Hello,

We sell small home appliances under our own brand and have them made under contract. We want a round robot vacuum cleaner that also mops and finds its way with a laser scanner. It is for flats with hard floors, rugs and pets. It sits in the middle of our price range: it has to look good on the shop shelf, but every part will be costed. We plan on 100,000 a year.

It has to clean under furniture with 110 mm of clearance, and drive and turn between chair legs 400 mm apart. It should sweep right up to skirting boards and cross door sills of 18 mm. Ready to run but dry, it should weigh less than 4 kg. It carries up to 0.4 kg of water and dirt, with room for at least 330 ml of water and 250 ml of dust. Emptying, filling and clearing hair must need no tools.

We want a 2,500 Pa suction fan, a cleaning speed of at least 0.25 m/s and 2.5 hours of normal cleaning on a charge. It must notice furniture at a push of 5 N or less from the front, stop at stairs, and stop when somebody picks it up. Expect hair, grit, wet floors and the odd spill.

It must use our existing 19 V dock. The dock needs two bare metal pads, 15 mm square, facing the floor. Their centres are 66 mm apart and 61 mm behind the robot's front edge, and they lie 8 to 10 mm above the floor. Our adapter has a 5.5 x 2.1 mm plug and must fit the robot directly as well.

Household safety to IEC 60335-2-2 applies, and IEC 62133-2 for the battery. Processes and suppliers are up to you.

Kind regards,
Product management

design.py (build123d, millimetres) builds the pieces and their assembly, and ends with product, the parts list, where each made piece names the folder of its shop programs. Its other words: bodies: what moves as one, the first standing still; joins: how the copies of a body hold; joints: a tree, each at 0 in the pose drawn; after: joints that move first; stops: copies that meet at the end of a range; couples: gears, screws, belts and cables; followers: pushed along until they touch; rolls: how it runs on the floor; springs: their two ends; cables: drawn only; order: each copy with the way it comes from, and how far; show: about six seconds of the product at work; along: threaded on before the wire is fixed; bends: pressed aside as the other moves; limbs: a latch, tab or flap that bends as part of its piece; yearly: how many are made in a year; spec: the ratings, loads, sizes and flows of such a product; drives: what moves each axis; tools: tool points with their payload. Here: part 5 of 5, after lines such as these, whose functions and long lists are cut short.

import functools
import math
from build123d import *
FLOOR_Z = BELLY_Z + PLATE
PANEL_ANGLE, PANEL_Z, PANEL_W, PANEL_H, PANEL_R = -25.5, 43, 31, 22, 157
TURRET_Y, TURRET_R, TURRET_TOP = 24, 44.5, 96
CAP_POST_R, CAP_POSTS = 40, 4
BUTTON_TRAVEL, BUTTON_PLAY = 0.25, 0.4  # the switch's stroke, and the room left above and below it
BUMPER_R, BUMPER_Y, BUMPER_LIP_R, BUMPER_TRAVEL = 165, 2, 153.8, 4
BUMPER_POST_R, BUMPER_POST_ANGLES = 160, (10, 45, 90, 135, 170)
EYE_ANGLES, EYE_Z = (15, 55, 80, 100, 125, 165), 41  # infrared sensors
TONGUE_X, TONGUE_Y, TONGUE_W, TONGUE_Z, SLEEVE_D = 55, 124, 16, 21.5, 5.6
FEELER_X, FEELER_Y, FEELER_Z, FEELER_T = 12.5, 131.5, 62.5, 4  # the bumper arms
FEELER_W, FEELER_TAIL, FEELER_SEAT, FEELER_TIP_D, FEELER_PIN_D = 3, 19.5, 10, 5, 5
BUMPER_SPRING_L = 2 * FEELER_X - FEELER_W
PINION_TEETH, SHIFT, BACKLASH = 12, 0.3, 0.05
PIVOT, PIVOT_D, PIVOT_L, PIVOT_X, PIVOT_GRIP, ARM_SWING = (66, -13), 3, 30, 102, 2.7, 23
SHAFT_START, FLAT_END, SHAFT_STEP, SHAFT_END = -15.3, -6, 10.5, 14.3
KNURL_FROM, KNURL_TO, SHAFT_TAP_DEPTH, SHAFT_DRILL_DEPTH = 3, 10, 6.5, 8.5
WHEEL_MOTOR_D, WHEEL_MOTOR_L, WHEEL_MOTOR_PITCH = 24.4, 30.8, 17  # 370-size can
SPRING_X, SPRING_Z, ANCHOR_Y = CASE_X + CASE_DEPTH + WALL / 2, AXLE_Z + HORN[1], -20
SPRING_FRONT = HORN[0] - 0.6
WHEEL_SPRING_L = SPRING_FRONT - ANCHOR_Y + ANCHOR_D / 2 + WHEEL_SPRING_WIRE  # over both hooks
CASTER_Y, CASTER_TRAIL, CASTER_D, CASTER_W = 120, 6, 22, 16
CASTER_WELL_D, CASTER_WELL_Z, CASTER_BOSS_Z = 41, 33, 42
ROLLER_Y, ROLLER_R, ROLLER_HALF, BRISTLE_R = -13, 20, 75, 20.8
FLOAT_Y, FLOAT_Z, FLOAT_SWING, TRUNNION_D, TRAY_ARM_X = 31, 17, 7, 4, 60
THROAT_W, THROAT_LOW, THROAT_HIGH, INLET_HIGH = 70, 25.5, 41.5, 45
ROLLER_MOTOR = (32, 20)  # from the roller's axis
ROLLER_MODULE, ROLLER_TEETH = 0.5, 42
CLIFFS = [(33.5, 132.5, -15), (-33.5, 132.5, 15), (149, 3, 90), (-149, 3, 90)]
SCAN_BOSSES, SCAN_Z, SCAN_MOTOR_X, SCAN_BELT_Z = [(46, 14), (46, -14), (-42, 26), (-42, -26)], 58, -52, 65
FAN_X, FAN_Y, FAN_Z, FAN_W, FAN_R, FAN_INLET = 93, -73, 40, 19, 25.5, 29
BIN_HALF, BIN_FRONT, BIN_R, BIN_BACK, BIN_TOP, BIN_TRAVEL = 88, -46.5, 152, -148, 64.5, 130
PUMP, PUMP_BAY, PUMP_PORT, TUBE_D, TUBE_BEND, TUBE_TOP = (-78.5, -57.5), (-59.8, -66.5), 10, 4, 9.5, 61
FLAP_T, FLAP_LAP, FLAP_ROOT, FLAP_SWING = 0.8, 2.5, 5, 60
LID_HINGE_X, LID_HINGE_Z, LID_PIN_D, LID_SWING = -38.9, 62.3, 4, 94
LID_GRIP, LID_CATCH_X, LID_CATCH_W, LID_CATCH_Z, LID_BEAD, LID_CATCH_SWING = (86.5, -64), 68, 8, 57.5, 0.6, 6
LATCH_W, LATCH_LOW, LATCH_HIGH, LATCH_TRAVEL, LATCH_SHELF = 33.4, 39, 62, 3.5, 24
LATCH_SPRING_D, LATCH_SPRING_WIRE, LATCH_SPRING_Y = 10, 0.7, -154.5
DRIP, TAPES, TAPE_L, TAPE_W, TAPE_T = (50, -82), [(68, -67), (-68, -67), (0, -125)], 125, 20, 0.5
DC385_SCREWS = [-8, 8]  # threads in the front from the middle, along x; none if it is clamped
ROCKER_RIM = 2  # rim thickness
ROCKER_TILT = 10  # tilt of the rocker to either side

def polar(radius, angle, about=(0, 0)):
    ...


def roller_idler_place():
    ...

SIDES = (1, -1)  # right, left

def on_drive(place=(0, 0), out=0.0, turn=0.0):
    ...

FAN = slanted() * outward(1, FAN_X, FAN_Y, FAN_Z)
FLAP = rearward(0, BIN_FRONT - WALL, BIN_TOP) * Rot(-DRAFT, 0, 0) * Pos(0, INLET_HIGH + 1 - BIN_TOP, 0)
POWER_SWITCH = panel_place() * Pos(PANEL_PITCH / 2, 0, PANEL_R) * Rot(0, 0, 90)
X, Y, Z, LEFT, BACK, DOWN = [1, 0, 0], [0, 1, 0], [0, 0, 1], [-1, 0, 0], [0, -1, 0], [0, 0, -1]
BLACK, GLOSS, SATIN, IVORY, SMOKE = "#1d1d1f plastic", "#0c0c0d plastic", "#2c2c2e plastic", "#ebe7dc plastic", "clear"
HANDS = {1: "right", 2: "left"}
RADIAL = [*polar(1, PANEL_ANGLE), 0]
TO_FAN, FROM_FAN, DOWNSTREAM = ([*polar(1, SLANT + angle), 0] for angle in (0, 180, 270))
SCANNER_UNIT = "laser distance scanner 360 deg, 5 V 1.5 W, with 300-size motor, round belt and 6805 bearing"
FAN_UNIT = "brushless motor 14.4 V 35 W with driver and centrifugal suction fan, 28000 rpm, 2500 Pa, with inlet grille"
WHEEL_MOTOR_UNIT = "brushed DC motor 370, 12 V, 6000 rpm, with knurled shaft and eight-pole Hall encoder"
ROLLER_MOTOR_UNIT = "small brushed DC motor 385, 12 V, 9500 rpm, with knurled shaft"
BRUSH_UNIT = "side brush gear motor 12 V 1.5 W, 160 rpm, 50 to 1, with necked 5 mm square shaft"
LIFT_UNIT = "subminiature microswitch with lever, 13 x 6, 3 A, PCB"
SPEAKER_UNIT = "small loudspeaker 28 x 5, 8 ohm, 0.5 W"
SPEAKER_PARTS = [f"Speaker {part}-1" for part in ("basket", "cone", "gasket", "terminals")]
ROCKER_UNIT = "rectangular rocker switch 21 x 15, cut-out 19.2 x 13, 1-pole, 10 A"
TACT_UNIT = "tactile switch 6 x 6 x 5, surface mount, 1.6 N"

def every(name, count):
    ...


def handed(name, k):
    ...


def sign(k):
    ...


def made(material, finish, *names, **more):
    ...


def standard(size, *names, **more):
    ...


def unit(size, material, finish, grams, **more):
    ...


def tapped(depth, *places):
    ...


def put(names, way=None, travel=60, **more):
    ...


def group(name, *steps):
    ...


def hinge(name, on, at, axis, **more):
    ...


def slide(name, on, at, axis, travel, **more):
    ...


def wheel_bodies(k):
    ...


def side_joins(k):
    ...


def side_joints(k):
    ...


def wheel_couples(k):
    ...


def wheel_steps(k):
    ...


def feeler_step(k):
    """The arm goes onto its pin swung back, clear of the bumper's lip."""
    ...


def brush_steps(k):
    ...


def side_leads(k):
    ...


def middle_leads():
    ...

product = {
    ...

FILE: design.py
    "pieces": {
        **made("PC-ABS", BLACK, "Chassis", "Battery hatch", "Switch panel", "Right wheel hood", "Left wheel hood", "Roller tray", "Roller gear case", "Roller gear cover", "Bumper strip", "Throat frame"),
        **made("ABS", BLACK, "Wheel hub", "Exhaust duct", "Filter frame", "Mop plate"),
        **made("PC-ABS", SATIN, "Top cover", "Bumper shell", "Button bezel"),
        **made("ABS", "#55575b plastic", "Roller core", "Drive cap", "Idle cap", "Roller guard"),
        **made("PC", SMOKE, "Container", "Tank top", "Dust lid"),
        **made("PC", BLACK, "Bin fascia"),
        **made("ABS", GLOSS, "Bin latch"),
        **made("PC-ABS", GLOSS, "Turret cap"),
        **made("PC", GLOSS, "Bumper window"),
        **made("PC", SATIN, "Button"),
        **made("PA6-GF30", BLACK, "Right gear case", "Left gear case", "Right case lid", "Left case lid", "Third idler", "Output gear"),
        **made("acetal (POM)", IVORY, "Wheel pinion", "Second idler", "Roller pinion", "Roller pulley"),
        **made("acetal (POM)", BLACK, "Caster fork", "Bearing block", "Right bumper arm", "Left bumper arm"),
        **made("PA6", IVORY, "First idler", "Roller idler", "Caster roller"),
        **made("PP", BLACK, "Brush hub"),
        **made("TPE", "dark grey rubber", "Tyre", "Roller blade"),
        **made("rubber EPDM", "black rubber", "Squeegee", "Inlet flap"),
        **made("silicone", "grey rubber", "Fill plug", "Throat seal"),
        **made("foam", "dark grey foam", "Fan gasket", "Exhaust foam", "Exhaust seal", "Battery pad", "Filter seal"),
        **made("felt", "#6f7f92 felt", "Mop pad"),
        **made("brass C260", "nickel", "Charging pad", set=True),
        **made("free-cutting steel 11SMnPb30", "steel", "Wheel shaft", threads=[{"male": False, "d": 2.5, "pitch": 0.45, "from": [0, 0, SHAFT_START], "to": [0, 0, SHAFT_START + SHAFT_TAP_DEPTH]}]),
        **made("cold-heading steel C10C", "zinc steel", "Caster stem"),
        **made("spring steel", "steel", "Wheel spring", "Bumper spring"),
        **made("stainless steel 304", "stainless steel", "Latch spring"),
        **made("FR4", "green", "Main board"),
        **standard("TAPPING 2.9x9.5", "Cover screw", "Tongue screw", "Hood screw", "Gearmotor screw", "Scanner screw"),
        **standard("TAPPING 2.9x8", "Tray screw"),
        **standard("TAPPING 2.2x9.5", "Cap screw", "Bumper screw", "Fan screw", "Anchor screw"),
        **standard("TAPPING 2.2x6.5", "Bezel screw", "Arm screw", "Case screw", "Drive cover screw"),
        **standard("TAPPING 2.2x6", "Board screw"),
        **standard("ISO7045 M2.5x5 with locking patch", "Wheel motor screw", "Roller motor screw"),
        **standard("ISO7045 M2.5x6 with locking patch", "Wheel screw"),
        **standard("ISO7089 M2.5", "Arm washer", "Anchor washer"),
        **standard("ISO7089 M4", "Caster washer"),
        **standard("DIN6799 3.2", "Caster clip"),
        **standard("ISO2338 2x12", "Idler pin"), **standard("ISO2338 2x14", "Roller idler pin"), **standard("ISO2338 3x30", "Pivot pin"),
        "Caster axle": unit("steel pin 3 x 22, one end knurled", "steel", "steel", 1.2), "Roller pin": unit("steel pin 4 x 12, half its length knurled", "steel", "steel", 1.2),
        **standard("BEARING 6801", "Drive bearing inner", "Drive bearing outer"), **standard("BEARING 684", "Idle bearing inner", "Idle bearing outer"),
        **standard("JACK 5.5x2.1", "Charging jack"), **standard("ISO4035 M8x1", "Jack nut"),
        **standard("large washer ISO7093 M3, 9 x 0.8", "Tray washer", "Fan washer", material="steel", finish="zinc steel", grams=0.35),
        "Tongue washer": unit("penny washer M3, 12 x 1", "steel", "zinc steel", 0.8),
        "Hatch screw": unit("countersunk tapping screw ISO7050 ST2.9 x 9.5", "steel", "zinc steel", 0.4, threads=[{"male": True, "d": 2.9, "pitch": -1.1, "from": [0, 0, -1.4], "to": [0, 0, -9.5]}]),
        "Guard wire": unit("straight stainless wire 1 x 42", "stainless steel 304", "stainless steel", 0.25),
        "Inner bush": unit("sintered bronze bush 5 x 9 x 5", "sintered bronze", "bronze", 1.5),
        "Outer bush": unit("sintered bronze bush 4 x 8 x 4", "sintered bronze", "bronze", 1),
        "Top plate": unit("toughened glass 3 mm, cut to size, printed black behind", "glass", "#0b0b0c paint", 465),
        "Glass tape": unit("double-sided acrylic foam tape 10 x 0.5, 880 long", "foam", "dark grey foam", 3),
        "Wheel motor": unit(WHEEL_MOTOR_UNIT, "steel", "zinc steel", 52, threads=tapped(3.5, *[(0, side * WHEEL_MOTOR_PITCH / 2) for side in SIDES])),
        "Wheel motor shaft": unit(WHEEL_MOTOR_UNIT, "steel", "steel", 3),
        "Roller motor": unit(ROLLER_MOTOR_UNIT, "steel", "zinc steel", 75.2, threads=tapped(4, *[(x, 0) for x in DC385_SCREWS])),
        "Roller motor shaft": unit(ROLLER_MOTOR_UNIT, "steel", "steel", 0.48),
        "Roller belt": unit("timing belt round-tooth 2 mm, 4 wide, endless, 110 long, 55 teeth", "rubber", "black rubber", 0.6, flexible=True),
        "Bristle row": unit("nylon tuft strip brush 150 long", "nylon", "black plastic", 2, flexible=True),
        "Brush tuft": unit("nylon bristle bundle 3 x 65", "nylon", "black plastic", 0.4, flexible=True),
        "Brush gearmotor": unit(BRUSH_UNIT, "steel", "#d9d6cc plastic", 55),
        "Brush shaft": unit(BRUSH_UNIT, "acetal (POM)", IVORY, 1),
        "Fan housing": unit(FAN_UNIT, "PBT-GF30", BLACK, 95), "Fan impeller": unit(FAN_UNIT, "PBT-GF30", "grey plastic", 25),
        "Fan grommet": unit("rubber grommet for an 8 mm hole, 8 x 5, 1.5 mm panel", "rubber", "black rubber", 0.5, flexible=True),
        "Scanner frame": unit(SCANNER_UNIT, "PC-ABS", BLACK, 50), "Scanner head": unit(SCANNER_UNIT, "PC-ABS", "#17181a plastic", 70),
        "Scanner bearing inner": unit(SCANNER_UNIT, "steel", "steel", 8), "Scanner bearing outer": unit(SCANNER_UNIT, "steel", "steel", 14),
        "Scanner motor": unit(SCANNER_UNIT, "steel", "zinc steel", 22), "Scanner pulley": unit(SCANNER_UNIT, "acetal (POM)", IVORY, 1),
        "Scanner belt": unit("round drive belt 1.5 mm, endless, 210 long", "rubber", "black rubber", 0.4, flexible=True),
        "Battery": unit("lithium-ion pack 14.4 V 5200 mAh, eight 18650 cells, with protection board, thermistor, key slot and three contact pads", "lithium-ion cells", "#2d62b8 plastic", 395),
        "Battery contacts": unit("snap-in spring contact block for a battery pack, 3 poles, 8 A", "PA6", BLACK, 2),
        "Push switch": unit(TACT_UNIT, "pa6", "black plastic", 0.25), "Push switch plunger": unit(TACT_UNIT, "pom", "grey plastic", 0.034),
        "Optical switch": unit("slotted optical switch 5 V, 2.8 mm slot", "PC", "black plastic", 0.2),
        "Lift switch": unit(LIFT_UNIT, "pbt", "black plastic", 0.45), "Lift switch lever": unit(LIFT_UNIT, "stainless steel 301", "stainless steel", 0.1),
        "Lift switch terminals": unit(LIFT_UNIT, "brass", "silver-plated", 0.066),
        "Cliff sensor": unit("infrared reflex sensor module 3.3 V 20 mA", "PC", GLOSS, 2),
        "Carpet sensor": unit("ultrasonic floor sensor module 5 V 15 mA", "ABS", BLACK, 2),
        "Floor lamp": unit("ultraviolet LED module 5 V 0.3 W", "PC", "#b9a8dd plastic", 2),
        "Obstacle sensor": unit("infrared proximity sensor and beacon receiver 3.3 V 10 mA", "FR4", "#1c6b3a plastic", 1),
        "Speaker basket": unit(SPEAKER_UNIT, "zinc steel", "zinc steel", 5.2), "Speaker cone": unit(SPEAKER_UNIT, "paper or polyester film", "black", 0.16, flexible=True),
        "Speaker gasket": unit(SPEAKER_UNIT, "grey board", "grey", 0.08), "Speaker terminals": unit(SPEAKER_UNIT, "epoxy board with solder pads", "green", 0.03),
        "Power switch": unit(ROCKER_UNIT, "pa66", "black plastic", 3), "Power switch rocker": unit(ROCKER_UNIT, "pa66", "black plastic", 1),

        "Bay contacts": unit("spring pin connector, 3 poles, 2 A", "PA6", BLACK, 1.5), "Bin contacts": unit("contact pad block, 3 poles, 2 A", "PA6", BLACK, 1),
        "Water pump": unit("micro diaphragm pump 5 V 0.5 W, with check valves", "PP", "white plastic", 14),
        "Pump tube": unit("silicone tube 4 x 2, 90 long", "silicone", "clear", 1, tube=TUBE_D, flexible=True),
        "HEPA filter": unit("pleated HEPA filter pack 46 x 39 x 14, with its rim", "paper", "white", 5), "Filter mesh": unit("nylon filter mesh 46 x 39", "nylon", "grey plastic", 0.4),
        "Lid seal": unit("self-adhesive closed-cell foam tape 3 x 2, 370 long", "foam", "dark grey foam", 0.3),
        "Hook tape": unit("hook and loop tape 20 wide", "fabric", "black fabric", 0.7), "Loop tape": unit("hook and loop tape 20 wide", "fabric", "black fabric", 0.7),
    },
    "bodies": {
        "frame": ["Chassis-1"],
        "power rocker": ["Power switch rocker-1"],
        **wheel_bodies(1), **wheel_bodies(2),
        "bumper": ["Bumper shell-1", "Bumper window-1", "Bumper strip-1", *every("Bumper screw", len(BUMPER_POST_ANGLES)), *every("Obstacle sensor", len(EYE_ANGLES))],
        "caster": ["Caster fork-1", "Caster stem-1", "Caster washer-1", "Caster clip-1", "Caster axle-1"],
        "caster roller": ["Caster roller-1"],
        "tray": ["Roller tray-1", "Roller guard-1", "Squeegee-1", *every("Guard wire", 2), "Roller gear case-1", "Roller gear cover-1", *every("Drive cover screw", 3), "Roller motor-1",
                 *every("Roller motor screw", 2), "Roller idler pin-1", "Roller belt-1", "Drive bearing outer-1", "Idle bearing outer-1", "Bearing block-1"],
        "roller": ["Roller core-1", *every("Roller blade", 2), *every("Bristle row", 2), "Drive cap-1", "Idle cap-1", "Roller pin-1", "Idle bearing inner-1", "Roller pulley-1", "Drive bearing inner-1"],
        "roller idler": ["Roller idler-1"],
        "roller rotor": ["Roller motor shaft-1", "Roller pinion-1"],
        "scanner": ["Scanner head-1", "Scanner bearing inner-1"],
        "scanner rotor": ["Scanner pulley-1"],
        "fan": ["Fan impeller-1"],
        "bin": ["Container-1", "Tank top-1", "Fill plug-1", "Filter frame-1", "Filter mesh-1", "HEPA filter-1", "Filter seal-1", "Water pump-1", "Pump tube-1", "Bin contacts-1", "Bin fascia-1", "Latch spring-1",
                "Inlet flap-1", "Mop plate-1", *every("Hook tape", len(TAPES)), *every("Loop tape", len(TAPES)), "Mop pad-1"],
        "latch": ["Bin latch-1"],
        "dust lid": ["Dust lid-1", "Lid seal-1"],
    },
    "joins": [
        *side_joins(1), *side_joins(2),
        ["Glass tape-1", "Top cover-1", "glue"], ["Top plate-1", "Glass tape-1", "glue"],
        ["Switch panel-1", "Chassis-1", "weld"], ["Power switch-1", "Switch panel-1", "snap"], ["Speaker gasket-1", "Chassis-1", "glue"],
        *[[piece, "Chassis-1", "snap"] for piece in [*every("Cliff sensor", len(CLIFFS)), "Carpet sensor-1", "Floor lamp-1", "Battery contacts-1"]],
        *[[sensor, "Bumper window-1", "glue"] for sensor in every("Obstacle sensor", len(EYE_ANGLES))],
        ["Battery pad-1", "Battery hatch-1", "glue"], ["Fan gasket-1", "Fan housing-1", "glue"], ["Exhaust duct-1", "Fan housing-1", "glue"], ["Exhaust foam-1", "Exhaust duct-1", "glue"],
        ["Exhaust seal-1", "Exhaust duct-1", "glue"], ["Inlet flap-1", "Container-1", "glue"], ["Mop plate-1", "Container-1", "snap"], ["Mop plate-1", "Bin fascia-1", "snap"],
        *[[tape, "Mop plate-1", "glue"] for tape in every("Hook tape", len(TAPES))], *[[tape, "Mop pad-1", "sew"] for tape in every("Loop tape", len(TAPES))],
        ["Caster stem-1", "Caster fork-1", "press"], ["Caster axle-1", "Caster fork-1", "press"], ["Caster clip-1", "Caster stem-1", "snap"],
        ["Roller gear case-1", "Roller tray-1", "weld"], ["Throat seal-1", "Throat frame-1", "snap"], ["Roller guard-1", "Roller tray-1", "snap"], ["Squeegee-1", "Roller guard-1", "glue"],
        ["Roller pinion-1", "Roller motor shaft-1", "press"],
        ["Drive bearing outer-1", "Roller gear case-1", "press"], ["Roller pulley-1", "Drive bearing inner-1", "press"],
        ["Drive cap-1", "Roller core-1", "weld"], ["Idle cap-1", "Roller core-1", "weld"], ["Roller pin-1", "Idle cap-1", "press"],
        ["Idle bearing inner-1", "Roller pin-1", "press"], ["Idle bearing outer-1", "Bearing block-1", "press"],
        ["Tank top-1", "Container-1", "weld"], ["Bin fascia-1", "Container-1", "weld"], ["Fill plug-1", "Tank top-1", "press"],
        ["Pump tube-1", "Water pump-1", "press"], ["Filter seal-1", "HEPA filter-1", "glue"], ["Lid seal-1", "Dust lid-1", "glue"],
    ],
    "joints": [
        *side_joints(1), *side_joints(2),
        slide("bumper", "frame", (0, BUMPER_R, TONGUE_Z), BACK, BUMPER_TRAVEL),  # it also sways and turns in its V slots
        hinge("power rocker", "frame", (POWER_SWITCH * Pos(0, 0, ROCKER_RIM / 2)).position, [*polar(-1, PANEL_ANGLE + 90), 0], range=[0, 2 * ROCKER_TILT], holds_by=["Power switch-1", "Power switch rocker-1"]),
        hinge("caster", "frame", (0, CASTER_Y, CASTER_WELL_Z), Z),
        hinge("caster roller", "caster", (0, CASTER_Y - CASTER_TRAIL, CASTER_D / 2), X),
        hinge("tray", "frame", (0, FLOAT_Y, FLOAT_Z), LEFT, range=[0, FLOAT_SWING]),
        hinge("roller", "tray", (0, ROLLER_Y, ROLLER_R), LEFT),  # sweeps rearward, into the throat
        hinge("roller idler", "tray", on_drive(roller_idler_place()).position, LEFT),
        hinge("roller rotor", "tray", on_drive(ROLLER_MOTOR).position, LEFT),
        hinge("scanner", "frame", (0, TURRET_Y, SCAN_BELT_Z), Z),
        hinge("scanner rotor", "frame", (SCAN_MOTOR_X, TURRET_Y, SCAN_BELT_Z), Z),
        hinge("fan", "frame", FAN.position, TO_FAN),
        slide("bin", "frame", (0, BIN_FRONT, FLOOR_Z), BACK, BIN_TRAVEL, comes_out=True, after={"latch": LATCH_TRAVEL}, holds_by=["Bin latch-1", "Top cover-1"]),
        slide("latch", "bin", (0, LATCH_SPRING_Y, LATCH_LOW), DOWN, LATCH_TRAVEL),
        hinge("dust lid", "bin", (LID_HINGE_X, FAN_Y, LID_HINGE_Z), BACK, range=[0, LID_SWING], after={"latch": LATCH_TRAVEL, "bin": BIN_TRAVEL}, holds_by=["Dust lid-1", "Container-1"]),
    ],
    "limbs": [{"name": "inlet flap", "of": "Inlet flap-1", "box": [[-THROAT_W, -INLET_HIGH, -1], [THROAT_W, 0, 2]], "at": list((FLAP * Pos(0, 0, FLAP_T / 2)).position), "axis": LEFT, "range": [0, FLAP_SWING]},
              {"name": "lid catch", "of": "Dust lid-1", "box": [[LID_CATCH_X - LID_CATCH_W, BIN_FRONT, LID_CATCH_Z - 3], [LID_CATCH_X + LID_CATCH_W, BIN_FRONT + 3, BIN_TOP - 0.1]],
               "at": [LID_CATCH_X, BIN_FRONT + LID_BEAD + 0.8, BIN_TOP], "axis": X, "range": [0, LID_CATCH_SWING], "after": {"latch": LATCH_TRAVEL, "bin": BIN_TRAVEL}}],
    "bends": [["Throat seal-1", "Roller tray-1"]],  # its cuff grips the tray's nozzle and goes with it
    "stops": [
        *[{"joint": f"{HANDS[k]} arm", "at": at, "between": [handed(piece, k), handed("wheel hood", k)]} for k in HANDS for at, piece in ((0, "gear case"), (ARM_SWING, "case lid"))],
        *[{"joint": f"{HANDS[k]} button", "at": at, "between": [f"Button-{k}", piece]} for k in HANDS for at, piece in ((-BUTTON_PLAY, "Button bezel-1"), (BUTTON_TRAVEL + BUTTON_PLAY, "Top cover-1"))],
        *[{"joint": "bumper", "at": at, "between": ["Bumper strip-1", "Chassis-1"]} for at in (0, BUMPER_TRAVEL)],
        *[{"joint": "latch", "at": at, "between": ["Bin latch-1", "Bin fascia-1"]} for at in (0, LATCH_TRAVEL)],
        {"joint": "tray", "at": 0, "between": ["Roller tray-1", "Chassis-1"]}, {"joint": "tray", "at": FLOAT_SWING, "between": ["Roller tray-1", "Top cover-1"]},
        {"joint": "bin", "at": 0, "between": ["Container-1", "Chassis-1"]},
        {"joint": "dust lid", "at": 0, "between": ["Dust lid-1", "Container-1"]}, {"joint": "dust lid", "at": LID_SWING, "between": ["Dust lid-1", "Tank top-1"]},
    ],
    # Teeth and idler pins of the wheel and roller gears run in a synthetic grease that suits plastics; the belts stay dry
    "couples": [
        *wheel_couples(1), *wheel_couples(2),
        {"follows": "roller idler", "drive": "roller", "between": ["Roller idler-1", "Roller pulley-1"], "belt": "Roller belt-1"},
        {"follows": "roller rotor", "drive": "roller idler", "ratio": -ROLLER_TEETH / PINION_TEETH, "between": ["Roller pinion-1", "Roller idler-1"]},
        {"follows": "scanner rotor", "drive": "scanner", "between": ["Scanner pulley-1", "Scanner head-1"], "belt": "Scanner belt-1"},
    ],
    "followers": [
        *[{"joint": f"{HANDS[k]} button", "between": [f"Button-{k}", f"Push switch plunger-{k}"], "toward": 1} for k in HANDS],
        *[{"joint": f"{HANDS[k]} feeler", "between": [handed("bumper arm", k), "Bumper shell-1"], "toward": -1} for k in HANDS],
        *[{"joint": f"{HANDS[k]} lift lever", "between": [f"Lift switch lever-{k}", handed("gear case", k)], "toward": -1} for k in HANDS],
    ],
    "springs": [
        *[{"copy": f"Wheel spring-{k}", "from": [f"{HANDS[k]} arm", [sign(k) * SPRING_X, SPRING_FRONT, SPRING_Z]], "to": ["frame", [sign(k) * SPRING_X, SPRING_FRONT - WHEEL_SPRING_L, SPRING_Z]]} for k in HANDS],
        {"copy": "Bumper spring-1", **{end: [f"{HANDS[k]} feeler", [sign(k) * BUMPER_SPRING_L / 2, FEELER_Y - FEELER_SEAT, FEELER_Z + FEELER_T / 2]] for end, k in (("from", 2), ("to", 1))}},
        {"copy": "Latch spring-1", "from": ["bin", [0, LATCH_SPRING_Y, LATCH_SHELF]], "to": ["latch", [0, LATCH_SPRING_Y, LATCH_LOW]]},
    ],
    "drives": [
        *[{"joint": f"{HANDS[k]} wheel", "by": [f"Wheel motor-{k}", f"Wheel motor shaft-{k}"], "rated": 0.15, "peak": 0.6, "speed": 520} for k in HANDS],
        *[{"joint": f"{HANDS[k]} brush", "by": [f"Brush gearmotor-{k}", f"Brush shaft-{k}"], "rated": 0.03, "peak": 0.1, "speed": 960} for k in HANDS],
        {"joint": "roller", "by": ["Roller motor-1", "Roller motor shaft-1"], "rated": 0.05, "peak": 0.25, "speed": 6500},
        {"joint": "scanner", "by": ["Scanner motor-1", "Scanner pulley-1"], "rated": 0.002, "peak": 0.008, "speed": 1980},
        {"joint": "fan", "by": ["Fan housing-1", "Fan impeller-1"], "rated": 0.01, "peak": 0.02, "speed": 168000},
    ],
    "tools": [{"on": "Container-1", "at": [0, -110, 40], "payload_kg": 0.4}],
    "rolls": {"along": Y, "wheels": [["right wheel", "Tyre-1"], ["left wheel", "Tyre-2"], ["caster roller", "Caster roller-1"]]},
    # Rails: pack 14.4 V (12 to 16.8), 4.3 A at most, through fuse F1 (6.3 A) and the rocker switch (J2) to VM. The 12 V motors are pulsed down to their voltage.
    # 5 V, 3 A, from converter U2, and 3.3 V, 1 A, from regulator U3: both are off in standby. The controller U1 has 3.3 V, 0.1 A, of its own from U4, fed by VM or the dock.
    # The pack presses on three contact springs, whose leads go to J1.
    # Charging: 19 V from the two pads (J22, J23) or the jack (J15), through charger U9 and Q1: 0.4 A by itself, 1.2 A or none as the controller asks, which reads the thermistor.
    # Wheels: bridges U6 and U7, limited to 0.75 A, which is 0.6 N m at the wheel; five cores from J3 and J4 to motor and Hall encoder.
    # Roller: Q3, 3 A, two leads from J7. Side brushes: Q4 and Q5, 0.5 A, two leads from J8 and J9. All three have a shunt that shows a stall.
    # Fan: VM, 2.4 A, with speed and tacho lines, four cores from J10. Scanner: 5 V, motor switch Q6, and data to the mapping computer A1, four cores from J11.
    # Cliff sensors: three cores from J5, J6, J16 and J17. Lift switches: two from J18 and J19. Carpet sensor: three from J12, read through a divider. Lamp: Q7, two from J20.
    # Speaker: amplifier U8, two cores from J21. The bay's contacts for the pump: Q8, three from J13. Bumper sensors: a supply pair and an I2C pair from J14.
    # The container's link returns 5 V on the third of those contacts; without it the controller keeps fan and pump off.
    # Units with solder tabs come with their lead and its keyed plug, so nothing is soldered in the chassis. Unlike units have unlike plugs; like plugs have one pin-out.
    # The bumper's optical switches and both push switches stand on the board. There is no stop button: the controller cuts the drivers on lift, cliff or stall.
    "cables": [*side_leads(1), *side_leads(2), *middle_leads()],
    "order": [
        put("Chassis-1"), put(every("Charging pad", 2), DOWN, 20), put("Battery contacts-1", DOWN),
        put([*every("Cliff sensor", len(CLIFFS)), "Carpet sensor-1", "Floor lamp-1", "Bay contacts-1"], Z), put(SPEAKER_PARTS, Z),
        group("caster unit", put("Caster fork-1"), put("Caster stem-1", DOWN, 45), put("Caster roller-1", DOWN, 30), put("Caster axle-1", X, 35), put("Caster washer-1", Z, 20)),
        put("@caster unit", DOWN, 45), put("Caster clip-1", path=[[-8, 0, 0], [0, 0, 40]]),
        *wheel_steps(1), *wheel_steps(2),
        put(every("Hood screw", 6), Z), put(every("Wheel spring", 2), in_place="opened"), put(every("Anchor washer", 2), Z, 20), put(every("Anchor screw", 2), Z, 20),
        group("throat", put("Throat frame-1"), put("Throat seal-1", BACK, 20)),
        group("tray unit", put("Roller gear case-1"), put("Roller idler pin-1", X, 20), put(["Drive bearing outer-1", "Drive bearing inner-1"], X, 20),
              put(["Roller motor-1", "Roller motor shaft-1"], LEFT, 20), put(every("Roller motor screw", 2), X, 20), put("Roller pinion-1", X, 20), put("Roller idler-1", X, 20),
              put("Roller pulley-1", X, 20), put("Roller belt-1", X, 20), put("Roller gear cover-1", X, 20), put(every("Drive cover screw", 3), X, 20),
              put("Roller tray-1", LEFT, 60), put("@throat", BACK, 20)),
        put("@tray unit", Z, 80), put(every("Tray washer", 2), path=[[0, 0, 2], [0, 1.8, 0], [0, 0, 50]]), put(every("Tray screw", 2), Z),
        *[put([f"Brush gearmotor-{k}", f"Brush shaft-{k}"], Z, 70) for k in HANDS], put(every("Gearmotor screw", 4), Z),
        group("panel unit", put("Switch panel-1"), put("Charging jack-1", RADIAL, 30), put("Jack nut-1", [-v for v in RADIAL], 20), put(["Power switch-1", "Power switch rocker-1"], RADIAL, 30)),
        put("@panel unit", path=[[-8 * RADIAL[0], -8 * RADIAL[1], 0], [0, 0, 50]]),
        group("fan unit", put(["Fan housing-1", "Fan impeller-1"]), put("Fan gasket-1", FROM_FAN, 20), put(every("Fan grommet", 2), Z, 60),
              *[put(f"Exhaust {piece}-1", DOWNSTREAM, 20) for piece in ("duct", "foam", "seal")]),
        put("@fan unit", Z), put(every("Fan washer", 2), Z), put(every("Fan screw", 2), Z),
        group("bumper unit", put("Bumper shell-1"), put("Bumper window-1", DOWN, 40), put("Bumper strip-1", DOWN, 60), put(every("Bumper screw", len(BUMPER_POST_ANGLES)), DOWN, 20),
              *[put(f"Obstacle sensor-{k + 1}", [*polar(-1, angle), 0], 30) for k, angle in enumerate(EYE_ANGLES)]),
        put("@bumper unit", Z, 70), put(every("Tongue washer", 2), Z), put(every("Tongue screw", 2), Z),
        group("board unit", put("Main board-1"), put(every("Optical switch", 2), Z, 10), *[put([f"Push switch-{k}", f"Push switch plunger-{k}"], Z, 10) for k in HANDS]),
        put("@board unit", Z, 30), put(every("Board screw", 4), Z, 30),
        *[feeler_step(k) for k in HANDS], put(every("Arm washer", 2), Z, 20), put(every("Arm screw", 2), Z, 20), put("Bumper spring-1", Z, 20),
        group("filter", put("Filter frame-1"), put("Filter mesh-1", TO_FAN, 20), put("HEPA filter-1", TO_FAN, 20), put("Filter seal-1", TO_FAN, 20)),
        group("sealed lid", put("Dust lid-1"), put("Lid seal-1", DOWN, 20)),
        group("container unit", put("Container-1"), put("Inlet flap-1", path=[[0, -10, 0], [0, 0, 50]]), put(["Water pump-1", "Bin contacts-1"], Z), put("Pump tube-1", Z), put("@filter", Z), put("@sealed lid", Z, 20, turn={"at": [LID_HINGE_X, FAN_Y, LID_HINGE_Z], "axis": BACK, "angle": 20}),
              put("Tank top-1", Z, 30),
              put("Fill plug-1", Z, 20), put("Bin latch-1", BACK, 20), put("Latch spring-1", BACK, 20), put("Bin fascia-1", BACK, 50)),
        put("@container unit", BACK, BIN_TRAVEL),
        group("scanner module", put([f"Scanner {part}-1" for part in ("frame", "head", "bearing inner", "bearing outer", "motor", "pulley")]), put("Scanner belt-1", in_place="wound")),
        group("top", put("Top cover-1"), put("Turret cap-1", Z, 20), put(every("Cap screw", CAP_POSTS), DOWN, 30), put(every("Button", 2), Z, 20), put("Button bezel-1", Z, 20), put("Bezel screw-1", DOWN, 20),
              put("@scanner module", DOWN, 50),
              put(every("Scanner screw", 4), DOWN, 20), put("Glass tape-1", Z, 30), put("Top plate-1", Z, 30)),
        put("@top", Z), put(every("Cover screw", 8), DOWN, 70),
        put("Battery-1", DOWN, 50), group("hatch", put("Battery hatch-1"), put("Battery pad-1", Z, 10)), put("@hatch", DOWN, 20), put(every("Hatch screw", 4), DOWN, 20),
        group("brush roller", put("Roller core-1"), put(every("Roller blade", 2), in_place="poured"), put("Bristle row-1", BACK, 20), put("Bristle row-2", Y, 20),
              put("Drive cap-1", X, 20), put("Idle cap-1", LEFT, 20), put("Roller pin-1", LEFT, 20),
              put(["Idle bearing inner-1", "Idle bearing outer-1"], LEFT, 20), put("Bearing block-1", LEFT, 20)),
        put("@brush roller", path=[[-5.7, 0, 0], [0, 0, -50]]),
        group("guard", put("Roller guard-1"), put(every("Guard wire", 2), DOWN, 10), put("Squeegee-1", DOWN, 10)), put("@guard", DOWN, 30),
        *brush_steps(1), *brush_steps(2),
        group("mop carrier", put("Mop plate-1"), put(every("Hook tape", len(TAPES)), DOWN, 10)), put("@mop carrier", DOWN, 30),
        group("mop", put("Mop pad-1"), put(every("Loop tape", len(TAPES)), Z, 10)), put("@mop", DOWN, 30),
    ],
    "show": [
        {"move": {"power rocker": 2 * ROCKER_TILT}, "seconds": 0.2},
        {"move": {"left plunger": BUTTON_TRAVEL}, "seconds": 0.3},
        {"move": {"left plunger": 0, "scanner": 360, "fan": 720}, "seconds": 0.7},
        {"move": {"roll": 350, "scanner": 1800, "fan": 3600, "roller": 1800, "right brush": 1080, "left brush": 1080}, "seconds": 2.5, "steady": True},
        {"move": {"bumper": BUMPER_TRAVEL, "tray": FLOAT_SWING / 2, "scanner": 1980}, "seconds": 0.4},
        {"move": {"bumper": 0, "tray": 0, "roll": 250, "scanner": 2520, "roller": 2520, "right brush": 1440, "left brush": 1440}, "seconds": 1},
        {"move": {"latch": LATCH_TRAVEL}, "seconds": 0.3},
        {"move": {"bin": BIN_TRAVEL}, "seconds": 0.9},
        {"move": {"dust lid": 80}, "seconds": 0.6},
    ],
    "spec": {"size": [330, 330, TURRET_TOP], "grams": 3500, "volts": 14.4, "watts": 62, "run_hours": 2.5,
             "flows": [{"of": "air", "in": [0, ROLLER_Y - 14, ROLLER_R + 12], "out": [0, FAN_Y, FAN_Z], "open": {"inlet flap": FLAP_SWING}, "bore": 12}]},
}
